**Background**

A rental firm lends robots by the week to small factories for packing, machine tending and pick and place. Its units are carried about, bolted to a new stand every few weeks, run by strangers and returned dirty. It needs a six-axis collaborative robot arm that works beside people. The control cabinet and the pendant exist.

**Goals**

- Carry 6 kg at 914 mm reach, measured from the shoulder axis to the last joint's axis. The load's centre may lie on the tool axis, up to 50 mm in front of the tool face.
- Turn base and shoulder at 150°/s, the elbow at 180°/s and the wrist joints at 230°/s.
- Turn every joint a full turn either way, except where links would meet.
- Return to a point within ±0.05 mm.
- Hold the load when power is cut.
- Notice contact with a person, and show the arm's state to people on all sides.
- Have no cable along the outside that can catch.
- Let a workshop reach the wiring of any joint without parting the arm.

**Constraints**

- 1,500 arms a year, at no more than 6,500 euros each in parts and labour.
- At most 25 kg.
- The stands have a closed pad 170 mm across, with four M8 threads on a 132 mm circle. Two 8 mm pins stand 6 mm high on that circle, 160° apart, one of them midway between two threads.
- Tools fit ISO 9409-1-50-4-M6 and plug into an eight-pin M8 socket, which gives 24 V and up to 3 A.
- The cabinet supplies 48 V DC through a 10 A fuse, and talks over RS-485. Typical power is 250 W.
- IP65, at -10 to 50 °C.
- The maker assembles robots, and machines metal, works sheet and places circuit boards in house. Regular suppliers forge, cast, extrude, stamp, mould plastic and rubber, grind and coat, and sell drive components.

## Design

## What 6 kg at full stretch asks

The wrist adds a lever to the reach. With the load 50 mm in front of the tool face, its centre can lie 989 mm from the shoulder axis, 562 mm from the elbow and 172 mm from the first wrist axis. The link masses are estimates: upper arm 8.0 kg, forearm 3.5 kg, wrist and tool end 3.8 kg.

| Joint | Load | Arm's own weight | Total | Lasting / peak torque |
|---|---|---|---|---|
| J2 shoulder | 58.9 N × 0.989 m = 58 N m | 9.81 × (8.0×0.21 + 3.5×0.64 + 3.8×0.90) = 72 N m | 130 N m | 140 / 204 N m |
| J3 elbow | 58.9 × 0.562 = 33 N m | 9.81 × (3.5×0.21 + 3.8×0.47) = 25 N m | 58 N m | 64 / 107 N m |
| J4 wrist 1 | 58.9 × 0.172 = 10 N m | about 2 N m | 12 N m | 14 / 36 N m |

## Six joints in a slim arm

1. **Three parallel axes and an offset wrist.** The links are 427 and 390.5 mm, and the wrist adds 96.5 mm: 914 mm together. A wrist with three axes through one point would be easier to program, but three joint modules cannot share a point. It would need shafts or belts through the forearm, and a second kind of joint.

2. **One joint layout in three sizes.** Six size 25 joints would need the fewest drawings. But the motor, gear and brake of one weigh 2.28 kg, against 0.59 kg for size 14. Three of them in the wrist add 5.1 kg at about 0.85 m, or 42 N m, and J2 would need 172 N m. So J1 and J2 are size 25, J3 is size 20 and the wrist is size 14. J1 and J2 share one housing, which saves a casting die.

3. **Strain wave gears.** A planetary gear with 3 arcminutes of play moves the tool face by 0.8 mm at 951 mm. The strain wave gear avoids that play, and its crossed roller bearing carries the link. At J1 that bearing also takes the arm's tilt, 130 N m at rest and more in motion, which has yet to be checked against its catalogue limit. With the flexspline held, the ratio is 101.

4. **48 V frameless motors.** J2 at 150°/s turns its motor at 25 × 101 = 2525 rpm, and the winding is rated 2550. The elbow needs 3030 of 3050 rpm, the wrist 3872 of 3900. At an assumed 70% gear efficiency, 140 N m at J2 asks 2.0 N m of a 2.3 N m motor.

5. **A brake on every motor shaft.** Springs close it when power goes. Through the gear, 3 N m holds 303 N m at J2, 1.3 N m holds 131 at J3, and 0.35 N m holds 35 in the wrist.

6. **Two encoders a joint.** One runs the motor. The other reads the output behind the gear: one step of its 19 bits is 0.011 mm at 951 mm.

## Wires through turning joints

7. **A driver board in each joint.** With drives in the cabinet, each joint needs 15 wires for motor, brake and encoders, so 90 would cross J1. With local boards, eight wires cross it: six for supply and two for RS-485. The boards measure current in each motor phase, which also serves to sense contact.

8. **Twist in place of slip rings.** The travel ends at one turn either way, so loose wires on the axis can take it. J1 has 152 mm between grommet and output flange, and one turn gives 2370° per metre. The AWG22 wires are chosen for 3000. A stainless tube parts them from the fast motor shaft.

## Links that survive rental

9. **Radial screws at the seams.** Axial screws outside the 104 mm sleeve would have only 6 mm to the 116 mm skin, and an M4 cap head is 7 mm wide. Sixteen countersunk M4 screws go in radially instead. Each countersink sits 0.1 mm off its thread, so the cone draws the seam shut. At an estimated 1 kN each, the faces stay closed to about 16 × 1 kN × 48 mm / 2 = 384 N m.

10. **Aluminium link tubes.** The upper tube is 97 mm across with a 5 to 6.5 mm wall between its ends, the forearm 76 mm with 4.8 mm. Steel of the same sections adds about 4 kg and takes the 22 kg estimate to 26. Steel of equal stiffness would be about 1.7 mm thick, too thin for the 2.6 mm countersink.

11. **Cast housings.** One shoulder housing milled from solid starts as a 5.3 kg block, most of which is cut away. That does not suit the cost aim at 3,000 a year. Pressure die casting needs steel cores that pull out, but the wrist 2 housing is 66 mm wide inside, behind a 54 mm mouth. Gravity casting in A356 takes a sand core and can be aged to T6.

12. **Seals and covers.** A lip seal closes each turning seam, behind a PTFE slide ring. O-rings close the fixed seams, and foam gaskets lie under the caps. Three or four screws free a cap and expose the driver board.

13. **The two ends.** The foot is 150 mm across. It has a round hole and a slot for the stand's pins, and the cable leaves sideways because the pad is closed. At the tool, twelve LEDs behind a diffuser show the state all round.

## Making 1,500 a year

- **Base, housings, elbow bend:** gravity die cast, aged, machined at seats and seams, painted. Sand cores form the side branches' hollows.
- **Link tubes, tool collar and flange:** turned from 6061 tube or bar, drilled, anodised.
- **Output flanges:** turned from 7075 bar, for the radial threads.
- **Plates and encoder carriers:** turned and milled from 6061. The carrier also leads the driver's heat to the housing.
- **Motor shafts:** turned from 42CrMo4, with ground seats.
- **Cable tubes:** drawn stainless tube, turned at both ends.
- **Caps and diffuser:** injection moulded, with draft.
- **Bands, seals, grommets, guards:** compression moulded.
- **Tie bridges and base cover:** laser-cut sheet; the bridges are also bent.
- **Slide rings:** turned from PTFE tube.
- **Gaskets and thermal pads:** cut from sheet.
- **Driver and tool boards:** placed and reflowed in house.
- **Bought:** motors, gears, brakes, bearings, encoders, shaft seals, connectors, pillars and screws.

## Assembly and service

1. Bond the stator into its housing. Add the brake plate, the shaft with its bearings, the bearing plate and the gear.
2. Fit the joint seal, and the output flange with its cable tube.
3. From the cap side add brake, encoders, driver board and tie bridge. Run the joint on the bench.
4. Build the arm from the base outward, feeding and tying the wires. Drive the radial screws, then cover them with rings and bands.
5. Fit the tool end, the caps and the base cover, then calibrate.

For service, a cap gives access to the plugs and the board. To take a board out, the contacts of one plug must be released, because its wires pass through the board and a narrow grommet.

## Check against the brief

- **6 kg at 914 mm:** not shown yet. J2 needs 130 of 140 N m and J3 58 of 64, too close for estimated masses, so the links must be weighed; heavier ones would need a larger gear. Moving full load at full stretch all day exceeds the gear's rated 87 N m and costs life: how much, at the renters' duty, must be worked out before release.
- **Speeds:** missed at J2 while it lifts 6 kg at full stretch. The rest are to be tested, as the windings have only about 1% to spare at a full 48 V and the cables take some of that; the voltage left at each motor must be worked out, and one that falls short needs a faster winding. The lift at J2 asks 130 N m × 2.62 rad/s / 0.7 = 486 W before motor losses, and the 10 A fuse allows 480 W. The planner slows such moves, and limits what joints, boards and tool draw together to 480 W. Full speed there needs a larger fuse and supply in the cabinet, and wires to suit: will the slower lift do for the buyer?
- **A full turn either way:** met in drives and wire length. With the elbow folded, the forearm's wrist end meets the shoulder, and the controller refuses that pose. Twist life is to be tested; the wrist wires see 3340 of 3950° per metre.
- **±0.05 mm:** to be tested.
- **Holding without power:** met by calculation: 303 N m against 130 at J2, 131 against 58 at J3, 35 against 12 at J4. The brakes have no hand release, so a person pinned when the power goes cannot easily be freed. Before any arm goes out, the cabinet needs a battery-fed release that opens one chosen brake at a time with the motors dead, and only while its button is held. How its battery takes over from the dead supply has to be worked out, and how far a loaded link then sinks has to be tested.
- **Contact sensing:** to be tested, with contact forces measured against ISO/TS 15066 before the arm works beside people.
- **State visible on all sides:** met round the tool axis, with twelve LEDs. From straight behind, the wrist hides the diffuser, which stands out only 0.4 mm: a second light is needed, say on the shoulder, and isn't in the model.
- **No outside cable along the arm:** met; all wires run inside from the gland to the tool socket.
- **Access to each joint's wiring:** met for the plugs, leads and board under each cap. Replacing the wires inside the upper arm or forearm means parting the arm. That misses the goal for the wires that twist in the elbow, which run on to the wrist in one piece. A plug pair under a sealed cover in the elbow bend would cure it, at the price of one more seam: the buyer must choose before the bend's casting die is ordered. The wires that twist in J6 miss it too: they end on the tool board, which is reached only by taking off the tool end. Its flange needs screws that open from the front.
- **25 kg:** met. The specified mass is 20 kg; with base and shoulder, the link estimates add to 22 kg, so the first arm must be weighed.
- **Stand:** met. The foot is 150 mm across, and the gland reaches 82 mm from the axis, inside the pad's 85.
- **Tool face and socket:** dimensions met; 3 A at 50 °C is to be tested.
- **Cabinet supply and RS-485:** met, as the planner keeps the whole arm to 480 W. **250 W typical:** to be tested.
- **IP65, -10 to 50 °C:** to be tested.
- **6,500 euros:** not costed; quotes and labour times must be added up before the casting dies are ordered. The cast housings, the shared shoulder housing and the common joint layout serve it.

No joint has a hard stop. As the travel is two turns from end to end, a stop would need a loose dog that is carried round between the links, and room for it has still to be found. Software watches the limits. Each driver board writes its joint's angle, turns included, to a ferroelectric memory at every quarter turn, and the cabinet keeps a copy for a new board. The brake holds the joint while the power is off, so at the next start the turn nearest to the last entry is the right one. The battery-fed release lets a joint be pushed round by hand, so it must feed that joint's board too, which then goes on writing.

The model still lacks the driver boards' angle memory, the battery-fed brake release, the larger fuse and supply with their wires, the plug pair in the elbow bend, the second state light, the tool flange's front screws, and any hard stops.

design.py (build123d, millimetres) builds the pieces and their assembly, and ends with product, the parts list, where each made piece names the folder of its shop programs. Its other words: bodies: what moves as one, the first standing still; joins: how the copies of a body hold; joints: a tree, each at 0 in the pose drawn; couples: gears, screws, belts and cables; order: each copy with the way it comes from, and how far; show: about six seconds of the product at work; stands: false if it is held, hung or bolted down; mounted: what a wall, door or bench holds; yearly: how many are made in a year; spec: the ratings, loads, sizes and flows of such a product; drives: what moves each axis; tools: tool points with their payload; unit: two parts of one bought reducer or screw; harnesses: wires and cables with their ends, holds and runs, cut to length; tolerances: datums, sizes and fits that matter, by piece. Part 1 of 3:

FILE: design.py
"""Six-axis collaborative arm: 6 kg payload, 914 mm reach."""
import math
from dataclasses import dataclass
from typing import NamedTuple

from build123d import *


# ---------------------------------------------------------------- axes and pose
SHOULDER_HEIGHT = 162.5
UPPER_ARM = 427
FOREARM = 390.5
WRIST_OFFSET = 147.5  # J5 beside J1
WRIST_LENGTH = 96.5
TOOL_LENGTH = 92
UPPER_ARM_OFFSET = 135.5
FOREARM_OFFSET = 10
BASE_TURN = 50  # the gland, from +x
LEAN = 9.7  # upper arm, back from upright
DROP = 43.4  # forearm, below level
WRIST_TILT = 1
RATIO = 101  # 200 teeth held, 202 teeth drive the output
TRAVEL = 360
PAYLOAD_KG = 6

# ---------------------------------------------------------------- fits (on the diameter) and standard parts
SLIP = 0.04
SEAM_SLIP = 0.02  # a turned plug in its sleeve: so close that the screws draw the sleeve onto it
SPIGOT_SLIP, NOSE_SLIP = 0.04, 0.1  # a milled spigot and its sealing nose in a link tube
PILOT = 0.02  # where a plate centres a bearing
RING_SLIP = 0.01  # g5, under the encoder rings
PRESS = 0.035
TUBE_PRESS = 0.02
BEARING_PRESS = 0.01  # k5
BOND = 0.02  # for retaining compound
STATOR_BOND = 0.1  # for epoxy
LEAD_IN = 0.5
EDGE = 0.3
PITCH = {2: 0.4, 2.5: 0.45, 3: 0.5, 4: 0.7, 6: 1, 8: 0.5, 16: 1.5}  # M8 and M16 are the fine threads of socket and gland
CLEARANCE = {2: 2.4, 2.5: 2.9, 3: 3.4, 4: 4.5, 8: 9}  # ISO 273
COUNTERBORE = {3: 6, 4: 7.5}
CAP_HEAD = {2: (3.8, 1.5), 2.5: (4.5, 2), 3: (5.5, 2.5), 4: (7, 3)}  # ISO 4762: head, key
SUNK_HEAD = 2.24  # ISO 10642: head over thread
SUNK_KEY = {3: 2, 4: 2.5}
SUNK_BELOW = 0.25  # a countersunk head under the round face
DRAW = 0.1  # a countersink lies so much further from its sleeve's mouth than the thread, so that the screw's cone draws the seam shut
DRILL_POINT = 140
DOWEL_D, DOWEL_LENGTH, DOWEL_IN, DOWEL_PRESS, DOWEL_PLAY = 3, 8, 5, 0.02, 0.2
SCREW_WELL = 3.3  # sinks an M3 cap screw

# ---------------------------------------------------------------- what all joints share
SEAM_GAP = 0.5
SEAM_LIP = 2  # the slide ring's run on the housing
NECK_OVER = 0.8  # its seat runs past the sleeve's floor, to clear the countersink
SLIDE_RING_WALL, SLIDE_RING_STEP, SLIDE_RING_PLAY = 1.6, 0.8, 0.5
SEAM_RING_WIDTH = 4.5
SEAM_RING_STRETCH, BAND_STRETCH = 0.75, 0.02  # drawn as moulded, smaller than their seats: by so much a side, and by this share
RING_PROUD = 0.75
SEAM_CORD, SEAM_CHAMFER = 1, 1.35  # an O-ring in the corner of each sleeve
SEAL_GROOVE_WIDTH, SEAL_GROOVE_DEPTH = 1.5, 0.7  # in the housing's mouth, for the joint seal's bead
SEAL_GRIP, SEAL_SQUEEZE, SEAL_RAMP = 0.35, 0.5, 30  # the joint seal in its bore and on its collar, a side; the angle of the collar's lead-in
LIP_SQUEEZE = 0.25  # of the bought shaft seals
RIM_SLANT = 17
CAP_WALL, CAP_DRAFT = 2, 1.5
CAP_FACET_ANGLE, CAP_FACET_BLEND = 20, 30
BEAD_OUT, BEAD_HEIGHT = 2, 3.5
SKIRT, SKIRT_PLAY = 1.2, 0.5  # the bead reaches over the cast and painted skin of the housing
CAP_GASKET, CAP_GASKET_SQUEEZED = 3, 2  # closed-cell foam
SEALING_WASHER, SEALING_WASHER_SQUEEZED = 1.2, 1
SHOULDER_D, SHOULDER_THREAD = 4, 5  # a cap's screw seats on its pillar, and only the washer presses the plastic
SHOULDER_LENGTH = CAP_WALL + SEALING_WASHER_SQUEEZED
SHOULDER_HEAD_D, SHOULDER_HEAD, WELL_D = 7, 2, 7.6
GASKET, GASKET_SQUEEZED = 1, 0.8
FLOOR_WIDTH = 6.5  # the ledge on which an output flange seats
PLATE_PILOT = 2
PLATE_LIP = 1.2
WAVE_SPRING = 1.5  # fitted height
FLAT_DEPTH, FLAT_PLAY = 0.4, 0.15
RUNNING_GAP = 0.75  # on both sides of the motor encoder's ring; the lengths that set it take 0.45 at most
SET_GAP = 0.5  # under the output encoder's ring, which is set on a feeler gauge
ENCODER_TRACK, ENCODER_HEIGHT, HUB_WALL = 3, 6, 3  # a ring's magnetic track, and the ring with its hub
ENCODER_GAP = 0.5  # both heads are set on the bench, against a gauge in the carrier's bearing
HEAD_DEPTH, HEAD_WIDTH, HEAD_HEIGHT, HEAD_EAR, HEAD_SCREWS = 9, 8, 4, 1.5, 13  # read head
CARRIER_WALL, CARRIER_FLANGE, CARRIER_RIM = 2.5, 1.5, 3.5  # the encoder carrier stands on a raised rim of the brake plate
CARRIER_SLOT, CARRIER_CORNER = 12, 5.5
BEARING_FLANGE_OUT, BEARING_FLANGE = 0.75, 0.8  # F67 series
BOARD = 1.6
MOSFET_HEIGHT, GAP_PAD, GAP_PAD_SQUEEZED = 1, 2.5, 2
PILLAR_FLATS, PILLAR_STUD, PILLAR_THREAD = 5, 6, 6.5
TIE_POST = 20  # the pillar on a spigot, to which a cable is tied
BRIDGE, BRIDGE_WIDTH, BRIDGE_EYE = 1, 7, 10  # tie bridge: sheet and bend radius, strip, the eye round the grommet
BRIDGE_EAR, BRIDGE_SCREWS, FINGER, TIE_DROP, TIE_NOTCH = 6, 8, 8.5, 5, 3
LEAD_NOTCH = 9
TUBE_STEP = 1
GUARD_WALL, GUARD_LIP, GUARD_LENGTH, GUARD_GRIP = 1, 1.2, 4, 0.2
GROMMET_WALL, GROMMET_BRIM, GROMMET_HEAD, GROMMET_SPOUT, GROMMET_TIE = 0.9, 1.5, 2, 5.5, 3.2  # the last: from the head to the tie round the spout


@dataclass(frozen=True)
class Size:
    """A joint module. Its z is the joint's axis, with the cap up; the side branch leaves the origin along +x."""

    name: str
    r: float
    front: float  # origin to the turning seam
    top: float  # origin to the cap's face
    rim: float  # origin to the slanted rim, on the axis
    cap_edge: float
    cap_facet: float  # where the cap's face falls away from the branch; 0 for none
    pillar_r: float
    pillar_count: int
    wall: float
    neck: float  # depth of the sleeve that takes the output flange
    sleeve_r: float
    sunk: float  # the circular spline's face, below the sleeve's end
    seal: float  # width of the joint seal, and height of the collar on which it runs
    seam_screw: tuple  # thread, length, count
    gear: int  # catalogue size
    gear_r: float
    gear_length: float
    spline_r: float
    spline_length: float
    cup_r: float
    gear_screw: tuple  # thread, length, count, radius
    spline_screw: tuple
    plate_screw: tuple
    brake_screw: tuple
    bearing_plate: float
    brake_plate: float
    stator_r: float
    rotor_r: float
    stack: float
    end_turns: float
    bearing: tuple  # bore, outside, width, outside of the inner ring
    rotor_bore: float
    shaft_bore: float
    drive_seat: float  # under the wave generator and the brake's hub
    tip_seal: tuple  # shaft, outside, width
    plate_seal: tuple
    tube: tuple  # outside, bore
    tube_bearing: tuple
    brake_r: float
    brake_length: float
    encoder_r: float
    heat_boss: tuple  # length and width, under the row of MOSFETs
    pillars: tuple  # under the board, under the cap, under the tie bridge
    grommet: float  # its bore
    way: float  # width of the cable way on the branch's side

    room_r = property(lambda s: s.r - s.wall)
    neck_r = property(lambda s: s.r - SLIDE_RING_WALL)
    collar_r = property(lambda s: min(s.sleeve_r - 1, s.gear_r - 3))
    o_ring_bore = property(lambda s: 2 * (s.sleeve_r - SEAM_CORD))
    dowel_r = property(lambda s: s.sleeve_r - FLOOR_WIDTH / 2)
    pilot_r = property(lambda s: s.stator_r - 1)
    board_r = property(lambda s: s.room_r - 0.6)
    lead_r = property(lambda s: s.stator_r - 3)
    way_x = property(lambda s: s.stator_r - 6)
    notch_x = property(lambda s: s.stator_r - 2)
    carrier_r = property(lambda s: s.pillar_r - 4)
    heat_y = property(lambda s: s.encoder_r + 1 + s.heat_boss[1] / 2)
    bridge_x = property(lambda s: s.encoder_r + 4)
    seam_screw_z = property(lambda s: s.seam_screw[0] + 1)
    grommet_r = property(lambda s: s.grommet / 2 + GROMMET_WALL)
    head_angle = property(lambda s: 360 / s.pillar_count)
    z_sleeve = property(lambda s: -s.front - SEAM_GAP)
    z_flange = property(lambda s: s.z_sleeve - s.neck)
    z_spline = property(lambda s: s.z_sleeve - s.sunk)
    z_groove = property(lambda s: s.seal - s.front - SEAL_GROOVE_WIDTH)
    z_gear = property(lambda s: s.z_spline + s.spline_length)
    z_hat = property(lambda s: s.z_gear + s.gear_length)
    z_shoulder = property(lambda s: s.z_hat + s.bearing_plate)
    z_stack = property(lambda s: s.z_shoulder + 1 + s.end_turns)
    z_rear_bearing = property(lambda s: s.z_stack + s.stack + s.end_turns + 1)
    z_deck = property(lambda s: s.z_rear_bearing + PLATE_PILOT)
    z_brake = property(lambda s: s.z_deck + s.brake_plate)
    z_rim = property(lambda s: s.z_brake + CARRIER_RIM)
    z_encoders = property(lambda s: s.z_brake + s.brake_length + RUNNING_GAP + ENCODER_HEIGHT)
    z_tube_bearing = property(lambda s: s.z_encoders + RUNNING_GAP)
    z_carrier = property(lambda s: s.z_tube_bearing + s.tube_bearing[2])
    z_tube_end = property(lambda s: s.z_carrier + SET_GAP + ENCODER_HEIGHT + 0.5)
    z_board = property(lambda s: s.z_rim + CARRIER_FLANGE + s.pillars[0])
    z_pad = property(lambda s: s.z_board - MOSFET_HEIGHT - GAP_PAD_SQUEEZED)
    z_bridge = property(lambda s: s.z_carrier + s.pillars[2])
    z_boss = property(lambda s: s.z_board + BOARD + s.pillars[1])


LARGE = Size("Large", r=58, front=63, top=93, rim=48.5, cap_edge=7, cap_facet=30, pillar_r=48, pillar_count=4,
             wall=4, neck=13, sleeve_r=52, sunk=2, seal=4.5, seam_screw=(4, 10, 16),
             gear=25, gear_r=55, gear_length=22, spline_r=42.5, spline_length=12, cup_r=31,
             gear_screw=(4, 35, 12, 51), spline_screw=(4, 25, 16, 38.5), plate_screw=(3, 16, 4, 48), brake_screw=(3, 20, 3, 32),
             bearing_plate=5, brake_plate=7.5, stator_r=42.5, rotor_r=26, stack=23, end_turns=6,
             bearing=(25, 37, 7, 28.8), rotor_bore=28, shaft_bore=19, drive_seat=24, tip_seal=(22, 28, 4), plate_seal=(25, 32, 4), tube=(18, 14),
             tube_bearing=(17, 23, 4, 19.2), brake_r=36, brake_length=16, encoder_r=17, heat_boss=(42, 8), pillars=(30, 28, 25), grommet=4.2, way=20)
MEDIUM = Size("Medium", r=51, front=70, top=82, rim=41.5, cap_edge=6, cap_facet=27, pillar_r=43, pillar_count=4,
              wall=3.5, neck=11, sleeve_r=45, sunk=0, seal=4.5, seam_screw=(4, 10, 10),
              gear=20, gear_r=45, gear_length=20.5, spline_r=35, spline_length=8.5, cup_r=25,
              gear_screw=(3, 30, 12, 42), spline_screw=(3, 20, 16, 31), plate_screw=(3, 16, 4, 43), brake_screw=(3, 16, 3, 25),
              bearing_plate=4, brake_plate=7.5, stator_r=35, rotor_r=21, stack=22, end_turns=5,
              bearing=(25, 37, 7, 28.8), rotor_bore=28, shaft_bore=19, drive_seat=23, tip_seal=(22, 28, 4), plate_seal=(25, 32, 4), tube=(18, 14),
              tube_bearing=(17, 23, 4, 19.2), brake_r=29, brake_length=14, encoder_r=17, heat_boss=(42, 8), pillars=(28, 33, 28), grommet=3.2, way=20)
SMALL = Size("Small", r=38.5, front=46, top=64, rim=33.5, cap_edge=6, cap_facet=0, pillar_r=30.5, pillar_count=3,
             wall=3.5, neck=8.5, sleeve_r=33.5, sunk=0, seal=3, seam_screw=(3, 8, 8),
             gear=14, gear_r=35, gear_length=16.5, spline_r=25, spline_length=7, cup_r=18,
             gear_screw=(3, 25, 8, 32), spline_screw=(3, 16, 8, 22), plate_screw=(3, 12, 3, 30.5), brake_screw=(3, 12, 3, 16),
             bearing_plate=3.5, brake_plate=5.5, stator_r=25, rotor_r=15, stack=10, end_turns=3.5,
             bearing=(17, 26, 5, 19.9), rotor_bore=19, shaft_bore=12, drive_seat=16, tip_seal=(15, 21, 3), plate_seal=(17, 23, 3), tube=(11, 8),
             tube_bearing=(10, 15, 4, 11.8), brake_r=20, brake_length=11, encoder_r=13, heat_boss=(30, 7), pillars=(25, 18, 20), grommet=3.2, way=14)
BLEND = 5  # between barrel and branch
CAST_WALL, MACHINING_STOCK = 5, 1.5

# ---------------------------------------------------------------- link tubes
SPIGOT, SPIGOT_WALL = 18, 9.5  # the screw holes are blind
NOSE, NOSE_STEP = 5, 0.3  # the spigot's end seals behind the screws, and is thinner, so that its O-ring passes their holes
O_RING_CORD, GROOVE_WIDTH, GROOVE_DEPTH = 1.5, 2, 1.2
KEY_Z, KEY_IN, KEY_NOTCH = 3.5, 5.5, 6  # a radial dowel lets the tube go home one way only
BAND_SEAT = 1


class Tube(NamedTuple):
    r: float
    bore_r: float
    seat_r: float
    band: float
    screw: tuple  # thread, length, count

    seal_r = property(lambda t: t.seat_r - NOSE_STEP)
    o_ring_bore = property(lambda t: 2 * (t.seal_r - GROOVE_DEPTH))


UPPER_TUBE = Tube(48.5, 43.5, 44, 20, (4, 8, 10))
FORE_TUBE = Tube(38, 33.2, 34, 17, (3, 8, 12))
SHOULDER_BAND = 19
FLARE_LAND, FLARE_R = 2, 16
PLUG_BORE_R, BORED_OUT = 42, 145  # the upper arm tube keeps its thick wall at the shoulder, for blind holes


class Branch(NamedTuple):
    """A side branch: a sleeve for an output flange, or a spigot for a tube. Its seat is the sleeve's floor or the spigot's shoulder."""

    size: Size
    r: float
    seat: float
    tube: Tube | None = None

    end = property(lambda b: b.seat + (SPIGOT + NOSE if b.tube else b.size.neck))
    bore_r = property(lambda b: b.tube.seat_r - SPIGOT_WALL if b.tube else b.size.sleeve_r - FLOOR_WIDTH)


SHOULDER_BRANCH = Branch(LARGE, 57.5, UPPER_ARM_OFFSET + LARGE.z_flange)
ELBOW_BRANCH = Branch(MEDIUM, 49, 62, UPPER_TUBE)
BEND_BRANCH = Branch(MEDIUM, 38.5, 60, FORE_TUBE)
WRIST_1_BRANCH = Branch(SMALL, 38, 51, FORE_TUBE)
WRIST_2_BRANCH = Branch(SMALL, 38, WRIST_OFFSET - FOREARM_OFFSET + SMALL.z_flange)
WRIST_3_BRANCH = Branch(SMALL, 38, WRIST_LENGTH + SMALL.z_flange)
UPPER_TUBE_LENGTH = UPPER_ARM - SHOULDER_BRANCH.seat - ELBOW_BRANCH.seat
FORE_TUBE_LENGTH = FOREARM - BEND_BRANCH.seat - WRIST_1_BRANCH.seat
BEND_FLOOR = UPPER_ARM_OFFSET - FOREARM_OFFSET + MEDIUM.z_flange
BEND_BACK, BEND_CROWN, BEND_DOME, BEND_BLEND = 45, 110, 34, 10

# ---------------------------------------------------------------- base
BASE_R, FOOT_R, FOOT_HEIGHT, FOOT_FLARE = 57.2, 75, 14, 45
FOOT_BOLT_R, FOOT_POCKET_D = 66, 17  # four M8 with ISO 7089 washers on a 132 circle
FOOT_PIN_D, FOOT_PIN_DEPTH, FOOT_SLOT, FOOT_PIN_ANGLE, FOOT_SLOT_ANGLE = 8, 8, 10, 90, 250  # two ISO 2338 pins, off the diameter
BASE_FLOOR = SHOULDER_HEIGHT + LARGE.z_flange
BASE_ROOM_R, BASE_DECK, BASE_OPENING_R = 48.5, 7, 30
COVER_R, COVER, COVER_RECESS, COVER_SCREW_R, COVER_SCREW_START = 59, 2, 5, 55, 30
COVER_CORD, COVER_CORD_SQUEEZED = 2, 1.55
COVER_GROOVE_R, COVER_GROOVE_WIDTH = 49.5, 2.8  # face groove for an ISO 3601 O-ring, which lies on its inner wall
GLAND_Z, GLAND_X, GLAND_SPOT_D = 26, 56.5, 30
EARTH_PLACE = Pos(0, 36, BASE_FLOOR - BASE_DECK) * Rot(180, 0, 0)
EARTH_WASHER = 0.5
BASE_POST, BASE_POST_R = 45, 42
CABLE_D = 9

# ---------------------------------------------------------------- tool end, in the frame of J6
LIGHT_TOP, LIGHT_BOTTOM, LIGHT_SEAT_R, LIGHT_PROUD = -60, -68, 35.4, 0.4
LED_COUNT, LED_WINDOW_D = 12, 5
COLLAR_BORE_R, COLLAR_SCREW_R = 26, 29.5
TOOL_POCKET_R, TOOL_POCKET_FLOOR, TOOL_BOARD_SCREW_R = 18, -83, 21.5
TOOL_BOARD_Z, TOOL_BOARD_PAD = LIGHT_BOTTOM + 1.5, 0.5  # the board's seat
COLLAR_FOOT, COLLAR_FOOT_PLAY = LIGHT_BOTTOM - 2.5, 0.2  # the collar stands in a groove of the flange, whose inner wall is the pilot
COLLAR_DOWEL_PLAY = 0.03
REGISTER_D, REGISTER_HEIGHT, RECESS_D, RECESS_DEPTH, TOOL_BOLT_R, TOOL_PIN_D = 63, 6.5, 31.5, 6, 25, 6  # ISO 9409-1-50-4-M6
SOCKET_Z, SOCKET_R, SOCKET_SPOT_D, SOCKET_THREAD = -77, 37.5, 12, 6

STAND = (Align.CENTER, Align.CENTER, Align.MIN)
FLIP = Rot(180, 0, 0)


# ================================================================ sketches and holes
def section(*corners):
    """The half section of a round piece, from corners (r, z) or (r, z, chamfer)."""
    points = []
    for before, corner, after in zip(corners[-1:] + corners[:-1], corners, corners[1:] + corners[:1]):
        here = Vector(corner[:2])
        points += [here + (Vector(other[:2]) - here).normalized() * corner[2] for other in (before, after)] if len(corner) == 3 else [here]
    with BuildSketch(Plane.XZ, mode=Mode.PRIVATE) as sketch:
        Polygon(*points, align=None)
    return sketch.sketch


def ring_section(inner, outer, z, height):
    return section((inner, z), (outer, z), (outer, z + height), (inner, z + height))


def around(count, r, z, start=0, down=False):
    """Places on a circle in a face that looks up, or down."""
    return [Rot(0, 0, start + k * 360 / count) * Pos(r, 0, z) * (FLIP if down else Location()) for k in range(count)]


def radial(count, r, z):
    """Places on a round face, looking outward, half a step from +x."""
    return [Rot(0, 0, (k + 0.5) * 360 / count) * Pos(r, 0, z) * Rot(0, 90, 0) for k in range(count)]


class Holes(NamedTuple):
    """A pattern of like holes; each goes down from its place. d is the thread's size for all kinds but plain and reamed."""

    kind: str  # plain, reamed, tapped, counterbored or countersunk
    d: float
    depth: float
    places: list
    through: bool = True
    head: float = 0  # depth of a counterbore

    @property
    def drill_d(self):
        if self.kind == "tapped":
            return self.d - PITCH[self.d]
        return {"plain": self.d, "reamed": self.d - 0.2}.get(self.kind) or CLEARANCE[self.d]

    @property
    def drill_depth(self):
        if self.through or self.kind == "plain":
            return self.depth
        return self.depth + (2 * PITCH[self.d] if self.kind == "tapped" else 0.8)

    point = property(lambda h: h.drill_d / 2 / math.tan(math.radians(DRILL_POINT / 2)))
    sink_d = property(lambda h: SUNK_HEAD * h.d + 2 * (SUNK_BELOW + DRAW))

    def cutter(self):
        r, over = self.drill_d / 2, 0.2
        if self.kind == "counterbored":
            mouth = [(COUNTERBORE[self.d] / 2, 0), (COUNTERBORE[self.d] / 2, -self.head), (r, -self.head)]
        elif self.kind == "countersunk":
            mouth = [(self.sink_d / 2 + over, over), (r, r - self.sink_d / 2)]
        elif self.kind == "plain" or self.through:
            r = self.d / 2
            mouth = [(r, 0)]
        else:
            mouth = [(self.d / 2, 0), (self.d / 2, -self.depth), (r, -self.depth)]
        tip = self.drill_depth + (0 if self.through else self.point)
        return Solid.revolve(section((0, mouth[0][1]), *mouth, (r, -self.drill_depth), (0, -tip)).face(), 360, Axis.Z)

    def threads(self):
        return [{"male": False, "d": self.d, "pitch": PITCH[self.d], "from": p.position, "to": (p * Pos(0, 0, -self.depth)).position} for p in self.places]


def cut_holes(*patterns):
    for holes in patterns:
        cutter = holes.cutter()
        with Locations(holes.places):
            add(cutter, mode=Mode.SUBTRACT)


def sleeve_screws(size, floor):
    """Countersunk holes round a sleeve whose floor lies at the place given."""
    d, _, count = size.seam_screw
    return Holes("countersunk", d, size.neck_r - size.sleeve_r + 0.5, [floor * p for p in radial(count, size.neck_r, size.seam_screw_z - DRAW)])


def sleeve_dowel(size, floor):
    return Holes("plain", DOWEL_D + DOWEL_PLAY, DOWEL_LENGTH - DOWEL_IN + 1, [floor * Pos(size.dowel_r, 0, 0)], through=False)


def sleeve_sections(size, z):
    """What is cut away inside and outside a sleeve with its floor at z."""
    end = z + size.neck
    inside = section((0, z), (size.sleeve_r, z), (size.sleeve_r, end - LEAD_IN), (size.sleeve_r + LEAD_IN, end), (0, end))
    return [inside.face(), ring_section(size.neck_r, size.r + 10, z - NECK_OVER, size.neck + NECK_OVER).face()]


def spigot_section(branch):
    """What is cut away round a spigot."""
    t, far = branch.tube, branch.r + 10
    r, nose, floor = t.seat_r - SPIGOT_SLIP / 2, t.seal_r - NOSE_SLIP / 2, t.o_ring_bore / 2
    step, near, beyond = branch.seat + SPIGOT, branch.end - (NOSE + GROOVE_WIDTH) / 2, branch.end - (NOSE - GROOVE_WIDTH) / 2
    return section((r, branch.seat), (far, branch.seat), (far, branch.end), (nose - LEAD_IN, branch.end), (nose, branch.end - LEAD_IN),
                   (nose, beyond), (floor, beyond), (floor, near), (nose, near), (nose, step), (r, step)).face()


def screw_depth(screw, wall):
    """Of the thread for a countersunk screw that passes a wall."""
    d, length, _ = screw
    return length - wall + SUNK_BELOW + 1.5 * PITCH[d] + 0.1


def spigot_screws(branch):
    t = branch.tube
    places = [Plane.YZ.location * p for p in radial(t.screw[2], t.seat_r, branch.seat + SPIGOT / 2)]
    return Holes("tapped", t.screw[0], screw_depth(t.screw, t.r - BAND_SEAT - t.seat_r), places, through=False)


def spigot_dowel(branch):
    return Holes("plain", DOWEL_D - DOWEL_PRESS, KEY_IN, [Pos(branch.seat + KEY_Z, branch.tube.seat_r, 0) * Rot(-90, 0, 0)], through=False)


def spigot_post(branch):
    """The thread for the tie post in a spigot's end. Its place has x toward the axis."""
    place = Plane(origin=(branch.end, 0, -branch.bore_r - 3.5), x_dir=(0, 0, 1), z_dir=(1, 0, 0)).location
    return Holes("tapped", 3, PILLAR_STUD + 1, [place], through=False)


def tube_screws(tube, end, mouth):
    """Countersunk holes round the tube's end at z = end, which is open upward (mouth 1) or downward (-1)."""
    d, _, count = tube.screw
    return Holes("countersunk", d, tube.r - tube.seat_r, radial(count, tube.r - BAND_SEAT, end - mouth * (SPIGOT / 2 + DRAW)))


def gear_places(size, z):
    _, _, count, r = size.gear_screw
    return around(count, r, z, 180 / count, down=True)


def spline_places(size, z):
    return around(*size.spline_screw[2:], z, down=True)


def plate_places(size, z):
    return around(*size.plate_screw[2:], z, 0.75 * size.head_angle)


def brake_places(size, z):
    return around(*size.brake_screw[2:], z, 60)


def pillar_places(size, z):
    return around(size.pillar_count, size.pillar_r, z, size.head_angle / 2)


def bridge_places(size, z):
    return [Pos(size.bridge_x, side * BRIDGE_SCREWS / 2, z) * Rot(0, 0, 90) for side in (1, -1)]


def rim_plane(size, above=0):
    return Plane(Pos(0, 0, size.rim) * Rot(0, -RIM_SLANT, 0)).offset(above)


def crossing_edges(part):
    return [e for e in part.edges() if e.geom_type not in (GeomType.CIRCLE, GeomType.LINE)]


# ================================================================ housings
BRANCH_PLANE = Plane(origin=(0, 0, 0), x_dir=(0, 0, -1), z_dir=(1, 0, 0))


def housing_skin(branch, longer=10):
    """The barrel and its blended branch, longer at all three ends."""
    s = branch.size
    with BuildPart() as skin:
        with Locations((0, 0, -s.front - longer)):
            Cylinder(s.r, s.front + s.r + BLEND + 2 * longer, align=STAND, rotation=(0, 0, 180))
        with BuildSketch(BRANCH_PLANE):
            Circle(branch.r)
        extrude(amount=branch.end + longer)
        fillet(crossing_edges(skin), BLEND)
    return skin.part


def branch_room(branch):
    """The cored hollow of the branch. It opens into the barrel above the deck, and a cable way leads there from its axis."""
    s = branch.size
    with BuildPart() as room:
        with BuildSketch(Plane.YZ):
            Circle(branch.bore_r)
        extrude(amount=branch.end + 5)
        with Locations((0, 0, -s.front)):
            Cylinder(s.r, s.front + s.z_deck + MACHINING_STOCK, align=STAND, rotation=(0, 0, 180), mode=Mode.SUBTRACT)
        with BuildSketch(Plane.YZ.offset(s.stator_r + 3.5)):
            with Locations((0, s.way / 2)):
                SlotCenterToCenter(s.way, s.way, rotation=90)
        extrude(amount=s.r - s.stator_r)
        if branch.seat > 2 * s.r:  # a long branch has a thin wall in its middle
            wide, start, end = branch.r - CAST_WALL, s.r + 2, branch.seat - 6
            ramp = wide - branch.bore_r + 1
            revolve(Plane.YZ * section((0, start), (wide - ramp, start), (wide, start + ramp), (wide, end - ramp), (wide - ramp, end), (0, end)), Axis.X)
    return room.part


def gear_holes(size):
    d, length, _, _ = size.gear_screw
    return Holes("tapped", d, length - size.gear_length - size.bearing_plate + 1.2, gear_places(size, size.z_shoulder), through=False)


def deck_holes(size):
    d, length, _, _ = size.plate_screw
    return Holes("tapped", d, length - (size.z_rim - SCREW_WELL - size.z_deck) + 1, plate_places(size, size.z_deck), through=False)


def make_housing(branch):
    s = branch.size
    stop = s.z_stack + s.stack
    floor = Plane.YZ.offset(branch.seat).location
    with BuildPart() as housing:
        add(housing_skin(branch))
        split(bisect_by=Plane.XY.offset(-s.front))
        split(bisect_by=rim_plane(s), keep=Keep.BOTTOM)
        split(bisect_by=Plane.YZ.offset(branch.end), keep=Keep.BOTTOM)
        # seats of gear, stator and brake plate, and the room under the cap
        revolve(section((0, -s.front), (s.gear_r + EDGE, -s.front), (s.gear_r, -s.front + EDGE), (s.gear_r, s.z_shoulder),
                        (s.stator_r, s.z_shoulder, LEAD_IN), (s.stator_r, stop), (s.pilot_r, stop), (s.pilot_r, s.z_deck),
                        (s.room_r, s.z_deck), (s.room_r, s.top), (0, s.top)), Axis.Z, mode=Mode.SUBTRACT)
        revolve(ring_section(s.neck_r, s.r + 1, -s.front, SEAM_LIP), Axis.Z, mode=Mode.SUBTRACT)
        revolve(ring_section(0, s.gear_r + SEAL_GROOVE_DEPTH, s.z_groove, SEAL_GROOVE_WIDTH), Axis.Z, mode=Mode.SUBTRACT)
        add(branch_room(branch), mode=Mode.SUBTRACT)
        cut_holes(gear_holes(s), deck_holes(s))
        if branch.tube:
            revolve(Plane.YZ * spigot_section(branch), Axis.X, mode=Mode.SUBTRACT)
            cut_holes(spigot_screws(branch), spigot_dowel(branch), spigot_post(branch))
        else:
            revolve([Plane.YZ * face for face in sleeve_sections(s, branch.seat)], Axis.X, mode=Mode.SUBTRACT)
            cut_holes(sleeve_screws(s, floor), sleeve_dowel(s, floor))
    return housing.part


def bend_barrel(inset, top):
    """A barrel with a crowned, rounded back, smaller all round by inset."""
    r = MEDIUM.r - inset
    with BuildPart() as barrel:
        with BuildSketch(Plane.XZ.rotated((0, 0, 180))) as half:
            with Locations((0, BEND_CROWN - BEND_BACK)):
                Circle(BEND_CROWN - inset)
            with Locations((0, top)):
                Rectangle(r, 2 * BEND_CROWN, align=(Align.MIN, Align.MAX), mode=Mode.INTERSECT)
            fillet(half.vertices().group_by(Axis.X)[-1].sort_by(Axis.Y)[0], BEND_DOME - inset)
        revolve(axis=Axis.Z)
    return barrel.part


def bend_skin(longer=10):
    """The domed barrel of the elbow bend and its blended branch, longer at both open ends."""
    with BuildPart() as skin:
        add(bend_barrel(0, BEND_FLOOR + MEDIUM.neck + longer))
        with BuildSketch(BRANCH_PLANE):
            Circle(BEND_BRANCH.r)
        extrude(amount=BEND_BRANCH.end + longer)
        fillet(crossing_edges(skin), BEND_BLEND)
    return skin.part


def bend_room():
    """The cored hollow of the elbow bend"""
    mouth, ramp = MEDIUM.sleeve_r - FLOOR_WIDTH, BEND_FLOOR - 12
    with BuildPart() as room:
        add(bend_barrel(CAST_WALL, ramp))
        revolve(section((0, ramp), (MEDIUM.r - CAST_WALL, ramp), (mouth, BEND_FLOOR - 5), (mouth, BEND_FLOOR + 5), (0, BEND_FLOOR + 5)), Axis.Z)
        with BuildSketch(Plane.YZ):
            Circle(BEND_BRANCH.bore_r)
        extrude(amount=BEND_BRANCH.end + 5)
    return room.part


def make_elbow_bend():
    floor = Pos(0, 0, BEND_FLOOR)
    with BuildPart() as bend:
        add(bend_skin())
        split(bisect_by=Plane.XY.offset(BEND_FLOOR + MEDIUM.neck), keep=Keep.BOTTOM)
        split(bisect_by=Plane.YZ.offset(BEND_BRANCH.end), keep=Keep.BOTTOM)
        add(bend_room(), mode=Mode.SUBTRACT)
        revolve(sleeve_sections(MEDIUM, BEND_FLOOR), Axis.Z, mode=Mode.SUBTRACT)
        revolve(Plane.YZ * spigot_section(BEND_BRANCH), Axis.X, mode=Mode.SUBTRACT)
        cut_holes(sleeve_screws(MEDIUM, floor), sleeve_dowel(MEDIUM, floor), spigot_screws(BEND_BRANCH), spigot_dowel(BEND_BRANCH), spigot_post(BEND_BRANCH))
    return bend.part


# ================================================================ caps
def cap_body(size, inset=0):
    """The cap's drafted drum with its facet and round edge, smaller all round by inset."""
    taper = math.tan(math.radians(CAP_DRAFT))
    height = size.top - inset
    foot = size.r - inset + size.rim * taper
    with BuildPart() as body:
        Cone(foot, foot - height * taper, height, align=STAND)
        if size.cap_facet:
            split(bisect_by=Plane(Pos(-size.cap_facet, 0, size.top) * Rot(0, -CAP_FACET_ANGLE, 0)).offset(-inset), keep=Keep.BOTTOM)
            fillet(body.edges().filter_by(Axis.Y), CAP_FACET_BLEND - inset)
        fillet([e for e in body.edges() if e.geom_type != GeomType.LINE and e.center().Z > size.rim], size.cap_edge - inset)
    return body.part


def cap_skin(size):
    """The cap's outside, with its bead, screw wells and screw holes."""
    seat = size.z_boss + CAP_WALL
    taper = math.tan(math.radians(CAP_DRAFT / 2))
    foot = size.r + BEAD_OUT + size.rim * taper
    hole = CLEARANCE[SHOULDER_D] / 2
    with BuildPart() as well:
        revolve(section((0, size.z_boss), (hole, size.z_boss), (hole + 0.1, seat), (WELL_D / 2, seat), (WELL_D / 2 + 0.3, size.top + 1), (0, size.top + 1)), Axis.Z)
    with BuildPart() as skin:
        Cone(foot, foot - size.top * taper, size.top, align=STAND)
        split(bisect_by=rim_plane(size, BEAD_HEIGHT), keep=Keep.BOTTOM)
        fillet(skin.faces().filter_by(GeomType.PLANE).sort_by(Axis.Z)[-1].edges(), 0.8)
        add(cap_body(size))
        split(bisect_by=rim_plane(size, -SKIRT))
        with Locations(pillar_places(size, 0)):
            add(well.part, mode=Mode.SUBTRACT)
    return skin.part


def rim_axes(r):
    """The half axes of the ellipse in which the slanted rim cuts a cylinder."""
    return r / math.cos(math.radians(RIM_SLANT)), r


def cap_room(size):
    """The cap's inside: the rebate for gasket and housing, and a boss under each well that is tied to the wall"""
    with BuildPart() as room:
        for above, play in ((-SKIRT - 1, SKIRT_PLAY + 0.2), (CAP_GASKET_SQUEEZED, SKIRT_PLAY)):
            with BuildSketch(rim_plane(size, above)):
                with Locations((above * math.tan(math.radians(RIM_SLANT)), 0)):
                    Ellipse(*rim_axes(size.r + play))
        loft()
        add(cap_body(size, CAP_WALL))
        with BuildSketch(Plane.XY.offset(size.z_boss)):
            with PolarLocations(size.pillar_r + 6, size.pillar_count, size.head_angle / 2):
                SlotCenterToCenter(12, WELL_D + 2.6)
        extrude(amount=size.top - size.z_boss, taper=-3, mode=Mode.SUBTRACT)
    return room.part


def make_cap(size):
    with BuildPart() as cap:
        add(cap_skin(size))
        add(cap_room(size), mode=Mode.SUBTRACT)
    return cap.part


def make_cap_gasket(size):
    with BuildPart() as gasket:
        with BuildSketch():
            Ellipse(*rim_axes(size.r - EDGE))
            Ellipse(*rim_axes(size.room_r), mode=Mode.SUBTRACT)
        extrude(amount=CAP_GASKET)
    return gasket.part


# ================================================================ rings and bands
def make_ring(inner, outer, height):
    with BuildPart() as ring:
        revolve(ring_section(inner, outer, 0, height), Axis.Z)
    return ring.part


def make_slide_ring(size):
    """Lies over the turning seam and the sleeve's screws; the seam ring sits in its step."""
    width = NECK_OVER + size.neck + SEAM_GAP + SEAM_LIP - SLIDE_RING_PLAY
    inner, step = size.neck_r + 0.02, size.r - SLIDE_RING_STEP
    with BuildPart() as ring:
        revolve(section((inner, 0), (size.r, 0), (size.r, width - SEAM_RING_WIDTH), (step, width - SEAM_RING_WIDTH), (step, width), (inner, width)), Axis.Z)
    return ring.part


def make_seam_ring(size):
    return make_ring(size.r - SLIDE_RING_STEP - SEAM_RING_STRETCH, size.r + RING_PROUD, SEAM_RING_WIDTH - 0.2)


def make_band(seat_r, skin_r, width):
    return make_ring(seat_r * (1 - BAND_STRETCH), skin_r + RING_PROUD, width)


def make_shoulder_band():
    return make_band(LARGE.neck_r, LARGE.r, NECK_OVER + SHOULDER_BAND)


def make_tube_band(tube):
    return make_band(tube.r - BAND_SEAT, tube.r, tube.band)


# ================================================================ link tubes
def plug_screws(size, z):
    """Tapped holes round what goes into a sleeve, whose end lies at z."""
    d, _, count = size.seam_screw
    return Holes("tapped", d, screw_depth(size.seam_screw, size.neck_r - size.sleeve_r), radial(count, size.sleeve_r, z + size.seam_screw_z), through=False)


def plug_dowel(size, z):
    return Holes("reamed", DOWEL_D - DOWEL_PRESS, DOWEL_IN, around(1, size.dowel_r, z, down=True), through=False)


def tube_mouth(t):
    """The corners of a tube's end that takes a spigot, from the bore round to the skin, with z from that end."""
    return [(t.bore_r, SPIGOT + NOSE + 2), (t.seal_r, SPIGOT + NOSE + 1), (t.seal_r, SPIGOT + 1.2), (t.seat_r, SPIGOT + 0.2), (t.seat_r, 0, LEAD_IN),
            (t.r - BAND_SEAT, 0), (t.r - BAND_SEAT, t.band), (t.r, t.band)]


def far_mouth(t, end):
    return [(r, end - z, *rest) for r, z, *rest in reversed(tube_mouth(t))]


def make_upper_arm_tube():
    t, s, end = UPPER_TUBE, LARGE, UPPER_TUBE_LENGTH
    plug, land = s.sleeve_r - SEAM_SLIP / 2, SHOULDER_BAND + FLARE_LAND
    flare = math.sqrt(FLARE_R**2 - (FLARE_R - s.r + t.r) ** 2)
    with BuildPart() as tube:
        revolve(section((PLUG_BORE_R, 0), (plug, 0, SEAM_CHAMFER), (plug, s.neck + SEAM_GAP), (s.neck_r, s.neck + SEAM_GAP), (s.neck_r, SHOULDER_BAND),
                        (s.r, SHOULDER_BAND), (s.r, land), (t.r, land), *far_mouth(t, end), (t.bore_r, end - BORED_OUT), (PLUG_BORE_R, end - BORED_OUT - 2)), Axis.Z)
        with BuildSketch(Plane.XZ):
            with BuildLine():
                Polyline((t.r, land + flare), (t.r, land), (s.r, land))
                RadiusArc((s.r, land), (t.r, land + flare), FLARE_R)
            make_face()
        revolve(axis=Axis.Z)
        with Locations((-t.seat_r, 0, end)):
            Box(t.band, DOWEL_D + DOWEL_PLAY, 2 * KEY_NOTCH, mode=Mode.SUBTRACT)
        cut_holes(plug_screws(s, 0), plug_dowel(s, 0), tube_screws(t, end, 1))
    return tube.part


def make_forearm_tube():
    t, end = FORE_TUBE, FORE_TUBE_LENGTH
    with BuildPart() as tube:
        revolve(section(*tube_mouth(t), *far_mouth(t, end)), Axis.Z)
        with Locations((t.seat_r, 0, 0), (t.seat_r, 0, end)):
            Box(t.band, DOWEL_D + DOWEL_PLAY, 2 * KEY_NOTCH, mode=Mode.SUBTRACT)
        cut_holes(tube_screws(t, 0, -1), tube_screws(t, end, 1))
    return tube.part


# ================================================================ base
FOOT_POCKETS = around(4, FOOT_BOLT_R, FOOT_HEIGHT, 45)
FOOT_HOLES = Holes("plain", CLEARANCE[8], FOOT_HEIGHT, around(4, FOOT_BOLT_R, 0, 45, down=True))
FOOT_PIN = Holes("reamed", FOOT_PIN_D, FOOT_PIN_DEPTH, around(1, FOOT_BOLT_R, 0, FOOT_PIN_ANGLE, down=True), through=False)
FOOT_SLOT_PLACE = Rot(0, 0, FOOT_SLOT_ANGLE) * Pos(FOOT_BOLT_R, 0) * Rot(0, 0, 90 - (FOOT_SLOT_ANGLE - FOOT_PIN_ANGLE) / 2)  # in line with the round hole
COVER_HOLES = Holes("tapped", 3, 7, around(6, COVER_SCREW_R, COVER_RECESS, COVER_SCREW_START, down=True), through=False)
EARTH_HOLE = Holes("tapped", 4, BASE_DECK, [EARTH_PLACE])
BASE_POST_HOLE = Holes("tapped", 3, BASE_DECK, [Pos(-BASE_POST_R, 0, BASE_FLOOR - BASE_DECK) * FLIP])
GLAND_PLACE = Pos(GLAND_X, 0, GLAND_Z) * Rot(0, 90, 0)
GLAND_HOLE = Holes("tapped", 16, GLAND_X - BASE_ROOM_R + 1, [GLAND_PLACE])


def make_base():
    s, deck = LARGE, BASE_FLOOR - BASE_DECK
    brim = FOOT_R - 1
    flare = math.sqrt(FOOT_FLARE**2 - (FOOT_FLARE - brim + BASE_R) ** 2)
    with BuildPart() as base:
        revolve(section((COVER_R + 0.5, 0), (FOOT_R, 0, LEAD_IN), (FOOT_R, FOOT_HEIGHT, 1), (BASE_R, FOOT_HEIGHT), (BASE_R, BASE_FLOOR + s.neck),
                        (BASE_OPENING_R, BASE_FLOOR + s.neck), (BASE_OPENING_R, deck, 1), (BASE_ROOM_R, deck, 2),
                        (BASE_ROOM_R, COVER_RECESS), (COVER_R + 0.5, COVER_RECESS)), Axis.Z)
        with BuildSketch(Plane.XZ):
            with BuildLine():
                Polyline((BASE_R, FOOT_HEIGHT + flare), (BASE_R, FOOT_HEIGHT), (brim, FOOT_HEIGHT))
                RadiusArc((brim, FOOT_HEIGHT), (BASE_R, FOOT_HEIGHT + flare), FOOT_FLARE)
            make_face()
        revolve(axis=Axis.Z)
        revolve(sleeve_sections(s, BASE_FLOOR), Axis.Z, mode=Mode.SUBTRACT)
        with BuildSketch(Plane.XY.offset(COVER_RECESS)):
            Circle(COVER_GROOVE_R + COVER_GROOVE_WIDTH)
            Circle(COVER_GROOVE_R, mode=Mode.SUBTRACT)
        extrude(amount=COVER_CORD_SQUEEZED, mode=Mode.SUBTRACT)
        with Locations(FOOT_POCKETS):
            Cylinder(FOOT_POCKET_D / 2, flare, align=STAND, mode=Mode.SUBTRACT)
        with Locations(GLAND_PLACE):
            Cylinder(GLAND_SPOT_D / 2, FOOT_R - GLAND_X, align=STAND, mode=Mode.SUBTRACT)
        with BuildSketch():
            with Locations(FOOT_SLOT_PLACE):
                SlotOverall(FOOT_SLOT, FOOT_PIN_D)
        extrude(amount=FOOT_PIN_DEPTH, mode=Mode.SUBTRACT)
        cut_holes(FOOT_HOLES, FOOT_PIN, COVER_HOLES, EARTH_HOLE, BASE_POST_HOLE, GLAND_HOLE, sleeve_screws(s, Pos(0, 0, BASE_FLOOR)), sleeve_dowel(s, Pos(0, 0, BASE_FLOOR)))
    return base.part


def make_base_cover():
    with BuildPart() as cover:
        with BuildSketch():
            Circle(COVER_R)
            with PolarLocations(COVER_SCREW_R, len(COVER_HOLES.places), COVER_SCREW_START):
                Circle(CLEARANCE[3] / 2, mode=Mode.SUBTRACT)
        extrude(amount=COVER)
    return cover.part


# ================================================================ made pieces of a joint
def flange_holes(size):
    d = size.spline_screw[0]
    return Holes("counterbored", d, size.z_spline - size.z_flange, spline_places(size, size.z_flange), head=size.seam_screw[0] + 0.5)


def make_output_flange(size):
    s, rear, ramp = size, size.z_sleeve + size.seal, size.seal / 2
    r, bore, seal = s.sleeve_r - SEAM_SLIP / 2, (s.tube[0] - TUBE_STEP) / 2, s.tip_seal[1] / 2
    floor, nose = s.z_spline - s.tip_seal[2], s.collar_r - ramp * math.tan(math.radians(SEAL_RAMP))
    with BuildPart() as flange:
        revolve(section((bore, s.z_flange), (r, s.z_flange, SEAM_CHAMFER), (r, s.z_sleeve), (s.collar_r, s.z_sleeve), (s.collar_r, rear - ramp), (nose, rear),
                        (s.spline_r, rear, LEAD_IN), (s.spline_r, s.z_spline), (seal, s.z_spline, LEAD_IN), (seal, floor), (bore, floor)), Axis.Z)
        cut_holes(flange_holes(s), plug_screws(s, s.z_flange), plug_dowel(s, s.z_flange))
    return flange.part


def make_joint_seal(size):
    """Is folded into the housing's mouth, where its bead springs into the groove; its lip looks outward and runs on the collar of the output flange."""
    lip, bore, back = size.collar_r - SEAL_SQUEEZE, size.gear_r, size.seal
    r, bead, step = bore + SEAL_GRIP, bore + SEAL_GRIP + SEAL_GROOVE_DEPTH, back - SEAL_GROOVE_WIDTH
    with BuildPart() as seal:
        revolve(section((r, 0), (r, step), (bead, step), (bead, back, EDGE), (lip + 1.1, back), (lip, 0.4), (lip + 0.2, 0), (lip + 1.1, 0),
                        (lip + 1.8, back - 1.2), (bore - 1, back - 1.2), (bore - 0.9, 0)), Axis.Z)
    return seal.part


def make_cable_tube(size):
    """Turns with the output: it shields the wires from the motor shaft, and carries the absolute encoder's ring next to a bearing in which it floats."""
    r, bore = size.tube[0] / 2, size.tube[1] / 2
    foot, seat = r - (TUBE_STEP - TUBE_PRESS) / 2, r - (TUBE_STEP + RING_SLIP) / 2
    front, rear = size.z_spline - size.tip_seal[2], size.z_tube_bearing - 1.5
    with BuildPart() as tube:
        revolve(section((bore, size.z_flange), (foot, size.z_flange, EDGE), (foot, front), (r, front), (r, rear), (seat, rear),
                        (seat, size.z_tube_end, EDGE), (bore, size.z_tube_end)), Axis.Z)
    return tube.part


def shaft_flats(size):
    """From and to of the flats that drive the wave generator and the brake's hub."""
    return [(size.z_spline + 0.5, size.z_gear), (size.z_brake + 2, size.z_encoders - ENCODER_HEIGHT)]


def make_motor_shaft(size):
    s = size
    bore, tip, seat = s.shaft_bore / 2, s.tip_seal[0] / 2, (s.drive_seat + PRESS) / 2
    front, rear = (s.bearing[0] - BOND) / 2, (s.bearing[0] + BEARING_PRESS) / 2
    rotor, hub, ring = (s.rotor_bore + PRESS) / 2, (s.drive_seat - SLIP) / 2, tip - RING_SLIP / 2
    (cam_from, cam_to), (hub_from, hub_to) = shaft_flats(s)
    start, collar = s.z_spline - s.tip_seal[2] + 0.5, s.z_stack - 2.5
    with BuildPart() as shaft:
        revolve(section((bore, start), (tip, start, LEAD_IN), (tip, cam_from), (seat, cam_from, EDGE), (seat, cam_to), (front, cam_to, 0.15),
                        (front, s.z_shoulder), (rotor, s.z_shoulder), (rotor, collar), (rotor + 1.5, collar), (rotor + 1.5, s.z_stack), (rotor, s.z_stack),
                        (rotor, s.z_rear_bearing, EDGE), (rear, s.z_rear_bearing), (rear, hub_from, 0.15), (hub, hub_from), (hub, hub_to, 0.15),
                        (ring, hub_to), (ring, s.z_encoders, EDGE), (bore, s.z_encoders)), Axis.Z)
        for z0, z1 in shaft_flats(s):
            with Locations(around(2, s.drive_seat / 2 - FLAT_DEPTH + 2, z0)):
                Box(4, s.bearing[0], z1 - z0, align=STAND, mode=Mode.SUBTRACT)
    return shaft.part


def bearing_plate_holes(size):
    return Holes("plain", CLEARANCE[size.gear_screw[0]], size.bearing_plate, [p * FLIP for p in gear_places(size, size.z_shoulder)])


def plate_seal_z(size):
    return size.z_shoulder - size.bearing[2] - PLATE_LIP - size.plate_seal[2]


def make_bearing_plate(size):
    """Lies between gear and motor; its boss reaches into the flexspline with the front bearing and a lip seal."""
    s, r = size, size.gear_r - PILOT / 2
    seat, seal, lip = (s.bearing[1] + BOND) / 2, s.plate_seal[1] / 2, s.plate_seal[1] / 2 - 1
    floor, nose = s.z_shoulder - s.bearing[2], plate_seal_z(s)
    with BuildPart() as plate:
        revolve(section((seal, nose, LEAD_IN), (seat + 3, nose, LEAD_IN), (seat + 3, s.z_hat), (r, s.z_hat, EDGE), (r, s.z_shoulder, LEAD_IN),
                        (seat, s.z_shoulder, LEAD_IN), (seat, floor), (lip, floor), (lip, floor - PLATE_LIP), (seal, floor - PLATE_LIP)), Axis.Z)
        cut_holes(bearing_plate_holes(s))
    return plate.part


def brake_plate_holes(size):
    s = size
    return [Holes("counterbored", 3, s.z_rim - s.z_deck, plate_places(s, s.z_rim), head=SCREW_WELL),
            Holes("tapped", 3, PILLAR_STUD - CARRIER_FLANGE + 1, pillar_places(s, s.z_rim), through=False),
            Holes("tapped", 3, s.brake_plate + PLATE_PILOT, brake_places(s, s.z_brake))]


WAY_CORNER = 3.5


def make_brake_plate(size):
    s, seat = size, size.bearing[1] / 2
    floor = s.z_rear_bearing + s.bearing[2] + WAVE_SPRING
    with BuildPart() as plate:
        revolve(section((seat, s.z_rear_bearing, LEAD_IN), (s.pilot_r - PILOT / 2, s.z_rear_bearing, LEAD_IN), (s.pilot_r - PILOT / 2, s.z_deck),
                        (s.board_r, s.z_deck, LEAD_IN), (s.board_r, s.z_rim), (s.carrier_r, s.z_rim), (s.carrier_r, s.z_brake),
                        (seat - 2.5, s.z_brake), (seat - 2.5, floor), (seat, floor)), Axis.Z)
        with BuildSketch(Plane.XY.offset(s.z_rear_bearing)):
            with Locations((s.way_x + s.r / 2, 0)):
                RectangleRounded(s.r, s.way, WAY_CORNER)
        extrude(amount=s.z_rim - s.z_rear_bearing, mode=Mode.SUBTRACT)
        cut_holes(*brake_plate_holes(s))
    return plate.part

def head_places(size):
    """The read heads: the motor's under the carrier's top, the output's on it."""
    r = size.encoder_r + ENCODER_GAP + HEAD_DEPTH / 2
    return [Rot(0, 0, size.head_angle) * Pos(r, 0, size.z_tube_bearing) * FLIP, Rot(0, 0, -size.head_angle) * Pos(r, 0, size.z_carrier)]


HEAD_HOLES = Holes("plain", CLEARANCE[2], HEAD_EAR, [Pos(0, side * HEAD_SCREWS / 2, HEAD_EAR) for side in (1, -1)])


def carrier_holes(size):
    """For the board's pillars, the bridge's pillars and the read heads."""
    s, top = size, size.tube_bearing[2]
    heads = [head * hole * Pos(0, 0, -HEAD_EAR) for head in head_places(s) for hole in HEAD_HOLES.places]
    return [Holes("plain", CLEARANCE[3], CARRIER_FLANGE, [p * FLIP for p in pillar_places(s, s.z_rim)]),
            Holes("tapped", 3, top, bridge_places(s, s.z_carrier)),
            Holes("tapped", 2, top + 0.5, heads, through=False)]


def carrier_notches(size):
    """The cable way and a slot for the leads at each read head, as (angle, radius of the bottom, width)."""
    return [(0, size.stator_r - 4, size.way), *[(side * size.head_angle, size.carrier_r - CARRIER_WALL - 1.5, CARRIER_SLOT) for side in (1, -1)]]


def make_encoder_carrier(size):
    """A hat over the brake. It centres the cable tube's bearing and both read heads, keeps the two rings apart, and leads the driver's heat to the housing."""
    s, seat = size, (size.tube_bearing[1] + BOND) / 2
    inner, pilot, foot, brim = s.carrier_r - CARRIER_WALL, s.carrier_r - PILOT / 2, s.z_brake + 0.5, s.z_rim + CARRIER_FLANGE
    rebate, stop = seat + BEARING_FLANGE_OUT + 0.2, s.z_tube_bearing + BEARING_FLANGE
    with BuildPart() as carrier:
        revolve(section((inner, foot), (pilot, foot, LEAD_IN), (pilot, s.z_rim), (s.board_r, s.z_rim), (s.board_r, brim), (s.carrier_r, brim), (s.carrier_r, s.z_carrier),
                        (seat, s.z_carrier), (seat, stop), (rebate, stop), (rebate, s.z_tube_bearing), (inner, s.z_tube_bearing)), Axis.Z)
        with Locations((0, s.heat_y, s.z_carrier)):
            Box(*s.heat_boss, s.z_pad - s.z_carrier, align=STAND)
        with BuildSketch(Plane.XY.offset(foot)):
            for angle, bottom, width in carrier_notches(s):
                with Locations(Rot(0, 0, angle) * Pos(bottom + s.r / 2, 0)):
                    RectangleRounded(s.r, width, CARRIER_CORNER)
        extrude(amount=s.z_pad - foot, mode=Mode.SUBTRACT)
        cut_holes(*carrier_holes(s))
    return carrier.part


def make_gap_pad(size):
    with BuildPart() as pad:
        Box(*size.heat_boss, GAP_PAD, align=STAND)
    return pad.part


def make_driver_board(size):
    """A disc on the pillars, with a cable way at the branch and a notch for the leads at each read head."""
    with BuildPart() as board:
        with BuildSketch():
            Circle(size.board_r)
            with Locations((size.notch_x + size.r / 2, 0)):
                RectangleRounded(size.r, size.way, WAY_CORNER, mode=Mode.SUBTRACT)
            with Locations([Rot(0, 0, side * size.head_angle) * Pos(size.board_r, 0) for side in (1, -1)]):
                RectangleRounded(12, LEAD_NOTCH, 2.5, mode=Mode.SUBTRACT)
            Circle(size.tube[0] / 2 + 1, mode=Mode.SUBTRACT)
            with Locations((size.bridge_x, 0)):
                SlotCenterToCenter(BRIDGE_SCREWS, PILLAR_FLATS + 2, rotation=90, mode=Mode.SUBTRACT)
            with Locations(pillar_places(size, 0)):
                Circle(CLEARANCE[3] / 2, mode=Mode.SUBTRACT)
        extrude(amount=BOARD)
    return board.part


def make_tie_bridge(size):
    """A strip with an eye over the cable tube, for the grommet, and a finger bent down over the cable way, to which the next cable is tied."""
    with BuildPart() as bridge:
        with BuildSketch(Plane.XZ) as side:
            with Locations((0, -FINGER)):
                Rectangle(size.notch_x, FINGER + BRIDGE, align=Align.MIN)
                fillet(side.vertices().group_by(Axis.Y)[-1].sort_by(Axis.X)[-1], 2 * BRIDGE)
                Rectangle(size.notch_x - BRIDGE, FINGER, align=Align.MIN, mode=Mode.SUBTRACT)
                fillet(side.vertices().group_by(Axis.Y)[-2].sort_by(Axis.X)[-1], BRIDGE)
        extrude(amount=BRIDGE_WIDTH / 2, both=True)
        with BuildSketch():
            Circle(BRIDGE_EYE / 2)
            with Locations((size.bridge_x, 0)):
                SlotCenterToCenter(BRIDGE_SCREWS, BRIDGE_EAR, rotation=90)
        extrude(amount=BRIDGE)
        Hole(size.grommet_r)
        with BuildSketch(Plane.YZ):
            with Locations((BRIDGE_WIDTH / 2, -TIE_DROP), (-BRIDGE_WIDTH / 2, -TIE_DROP)):
                Circle(TIE_NOTCH / 2)
        extrude(amount=size.r, mode=Mode.SUBTRACT)
        cut_holes(Holes("plain", CLEARANCE[3], BRIDGE, bridge_places(size, BRIDGE)))
    return bridge.part


def make_cable_guard(size):
    bore, seat = size.tube[1] / 2 - GUARD_WALL, size.tube[1] / 2 + GUARD_GRIP
    with BuildPart() as guard:
        revolve(section((bore, -GUARD_LENGTH), (seat, -GUARD_LENGTH, EDGE), (seat, 0), (size.tube[0] / 2, 0), (size.tube[0] / 2, GUARD_LIP),
                        (bore, GUARD_LIP)), Axis.Z)
        fillet(guard.edges().group_by(Axis.Z)[-1].sort_by(SortBy.RADIUS)[0], GUARD_WALL)
    return guard.part


def make_grommet(size):
    """Holds the wires on a joint's axis where their twist ends. The bell mouth looks toward the joint; a tie round the spout grips them through the rubber."""
    bore, spout, brim = size.grommet / 2, size.grommet_r + GUARD_GRIP, size.grommet_r + GROMMET_BRIM
    with BuildPart() as grommet:
        revolve(section((bore, -GROMMET_SPOUT), (spout, -GROMMET_SPOUT, EDGE), (spout, 0), (brim, 0), (brim, GROMMET_HEAD), (bore, GROMMET_HEAD)), Axis.Z)
        fillet(grommet.edges().group_by(Axis.Z)[-1].sort_by(SortBy.RADIUS)[0], GROMMET_BRIM)
    return grommet.part


# ================================================================ tool end
COLLAR_SCREW_HEAD = 3.5
COLLAR_HOLES = Holes("counterbored", 3, SMALL.z_flange - COLLAR_FOOT, around(6, COLLAR_SCREW_R, SMALL.z_flange, 30), head=COLLAR_SCREW_HEAD)
# One reamed hole through the collar takes the dowels of J6's output flange and of the tool flange, in line with the tool's pin hole
COLLAR_DOWEL = Holes("reamed", DOWEL_D + COLLAR_DOWEL_PLAY, SMALL.z_flange - COLLAR_FOOT, around(1, SMALL.dowel_r, SMALL.z_flange))
TOOL_DOWEL = Holes("reamed", DOWEL_D - DOWEL_PRESS, DOWEL_IN, around(1, SMALL.dowel_r, COLLAR_FOOT), through=False)
LED_WINDOWS = Holes("plain", LED_WINDOW_D, LIGHT_SEAT_R - COLLAR_BORE_R + 0.5, radial(LED_COUNT, LIGHT_SEAT_R, (LIGHT_TOP + LIGHT_BOTTOM) / 2))
TOOL_THREADS = Holes("tapped", 6, 9, around(4, TOOL_BOLT_R, -TOOL_LENGTH, 45, down=True), through=False)
TOOL_PIN = Holes("reamed", TOOL_PIN_D, 7, around(1, TOOL_BOLT_R, -TOOL_LENGTH, down=True), through=False)
TOOL_REAR_THREADS = Holes("tapped", 3, 9, around(6, COLLAR_SCREW_R, COLLAR_FOOT, 30), through=False)
TOOL_BOARD_THREADS = Holes("tapped", 2.5, 5.5, around(3, TOOL_BOARD_SCREW_R, TOOL_BOARD_Z), through=False)
SOCKET_PLACE = Pos(-SOCKET_R, 0, SOCKET_Z) * Rot(0, -90, 0)
SOCKET_HOLE = Holes("tapped", 8, 8, [SOCKET_PLACE], through=False)
SOCKET_WAY = Holes("plain", SOCKET_HOLE.drill_d, SOCKET_R - TOOL_POCKET_R + 1, [SOCKET_PLACE])
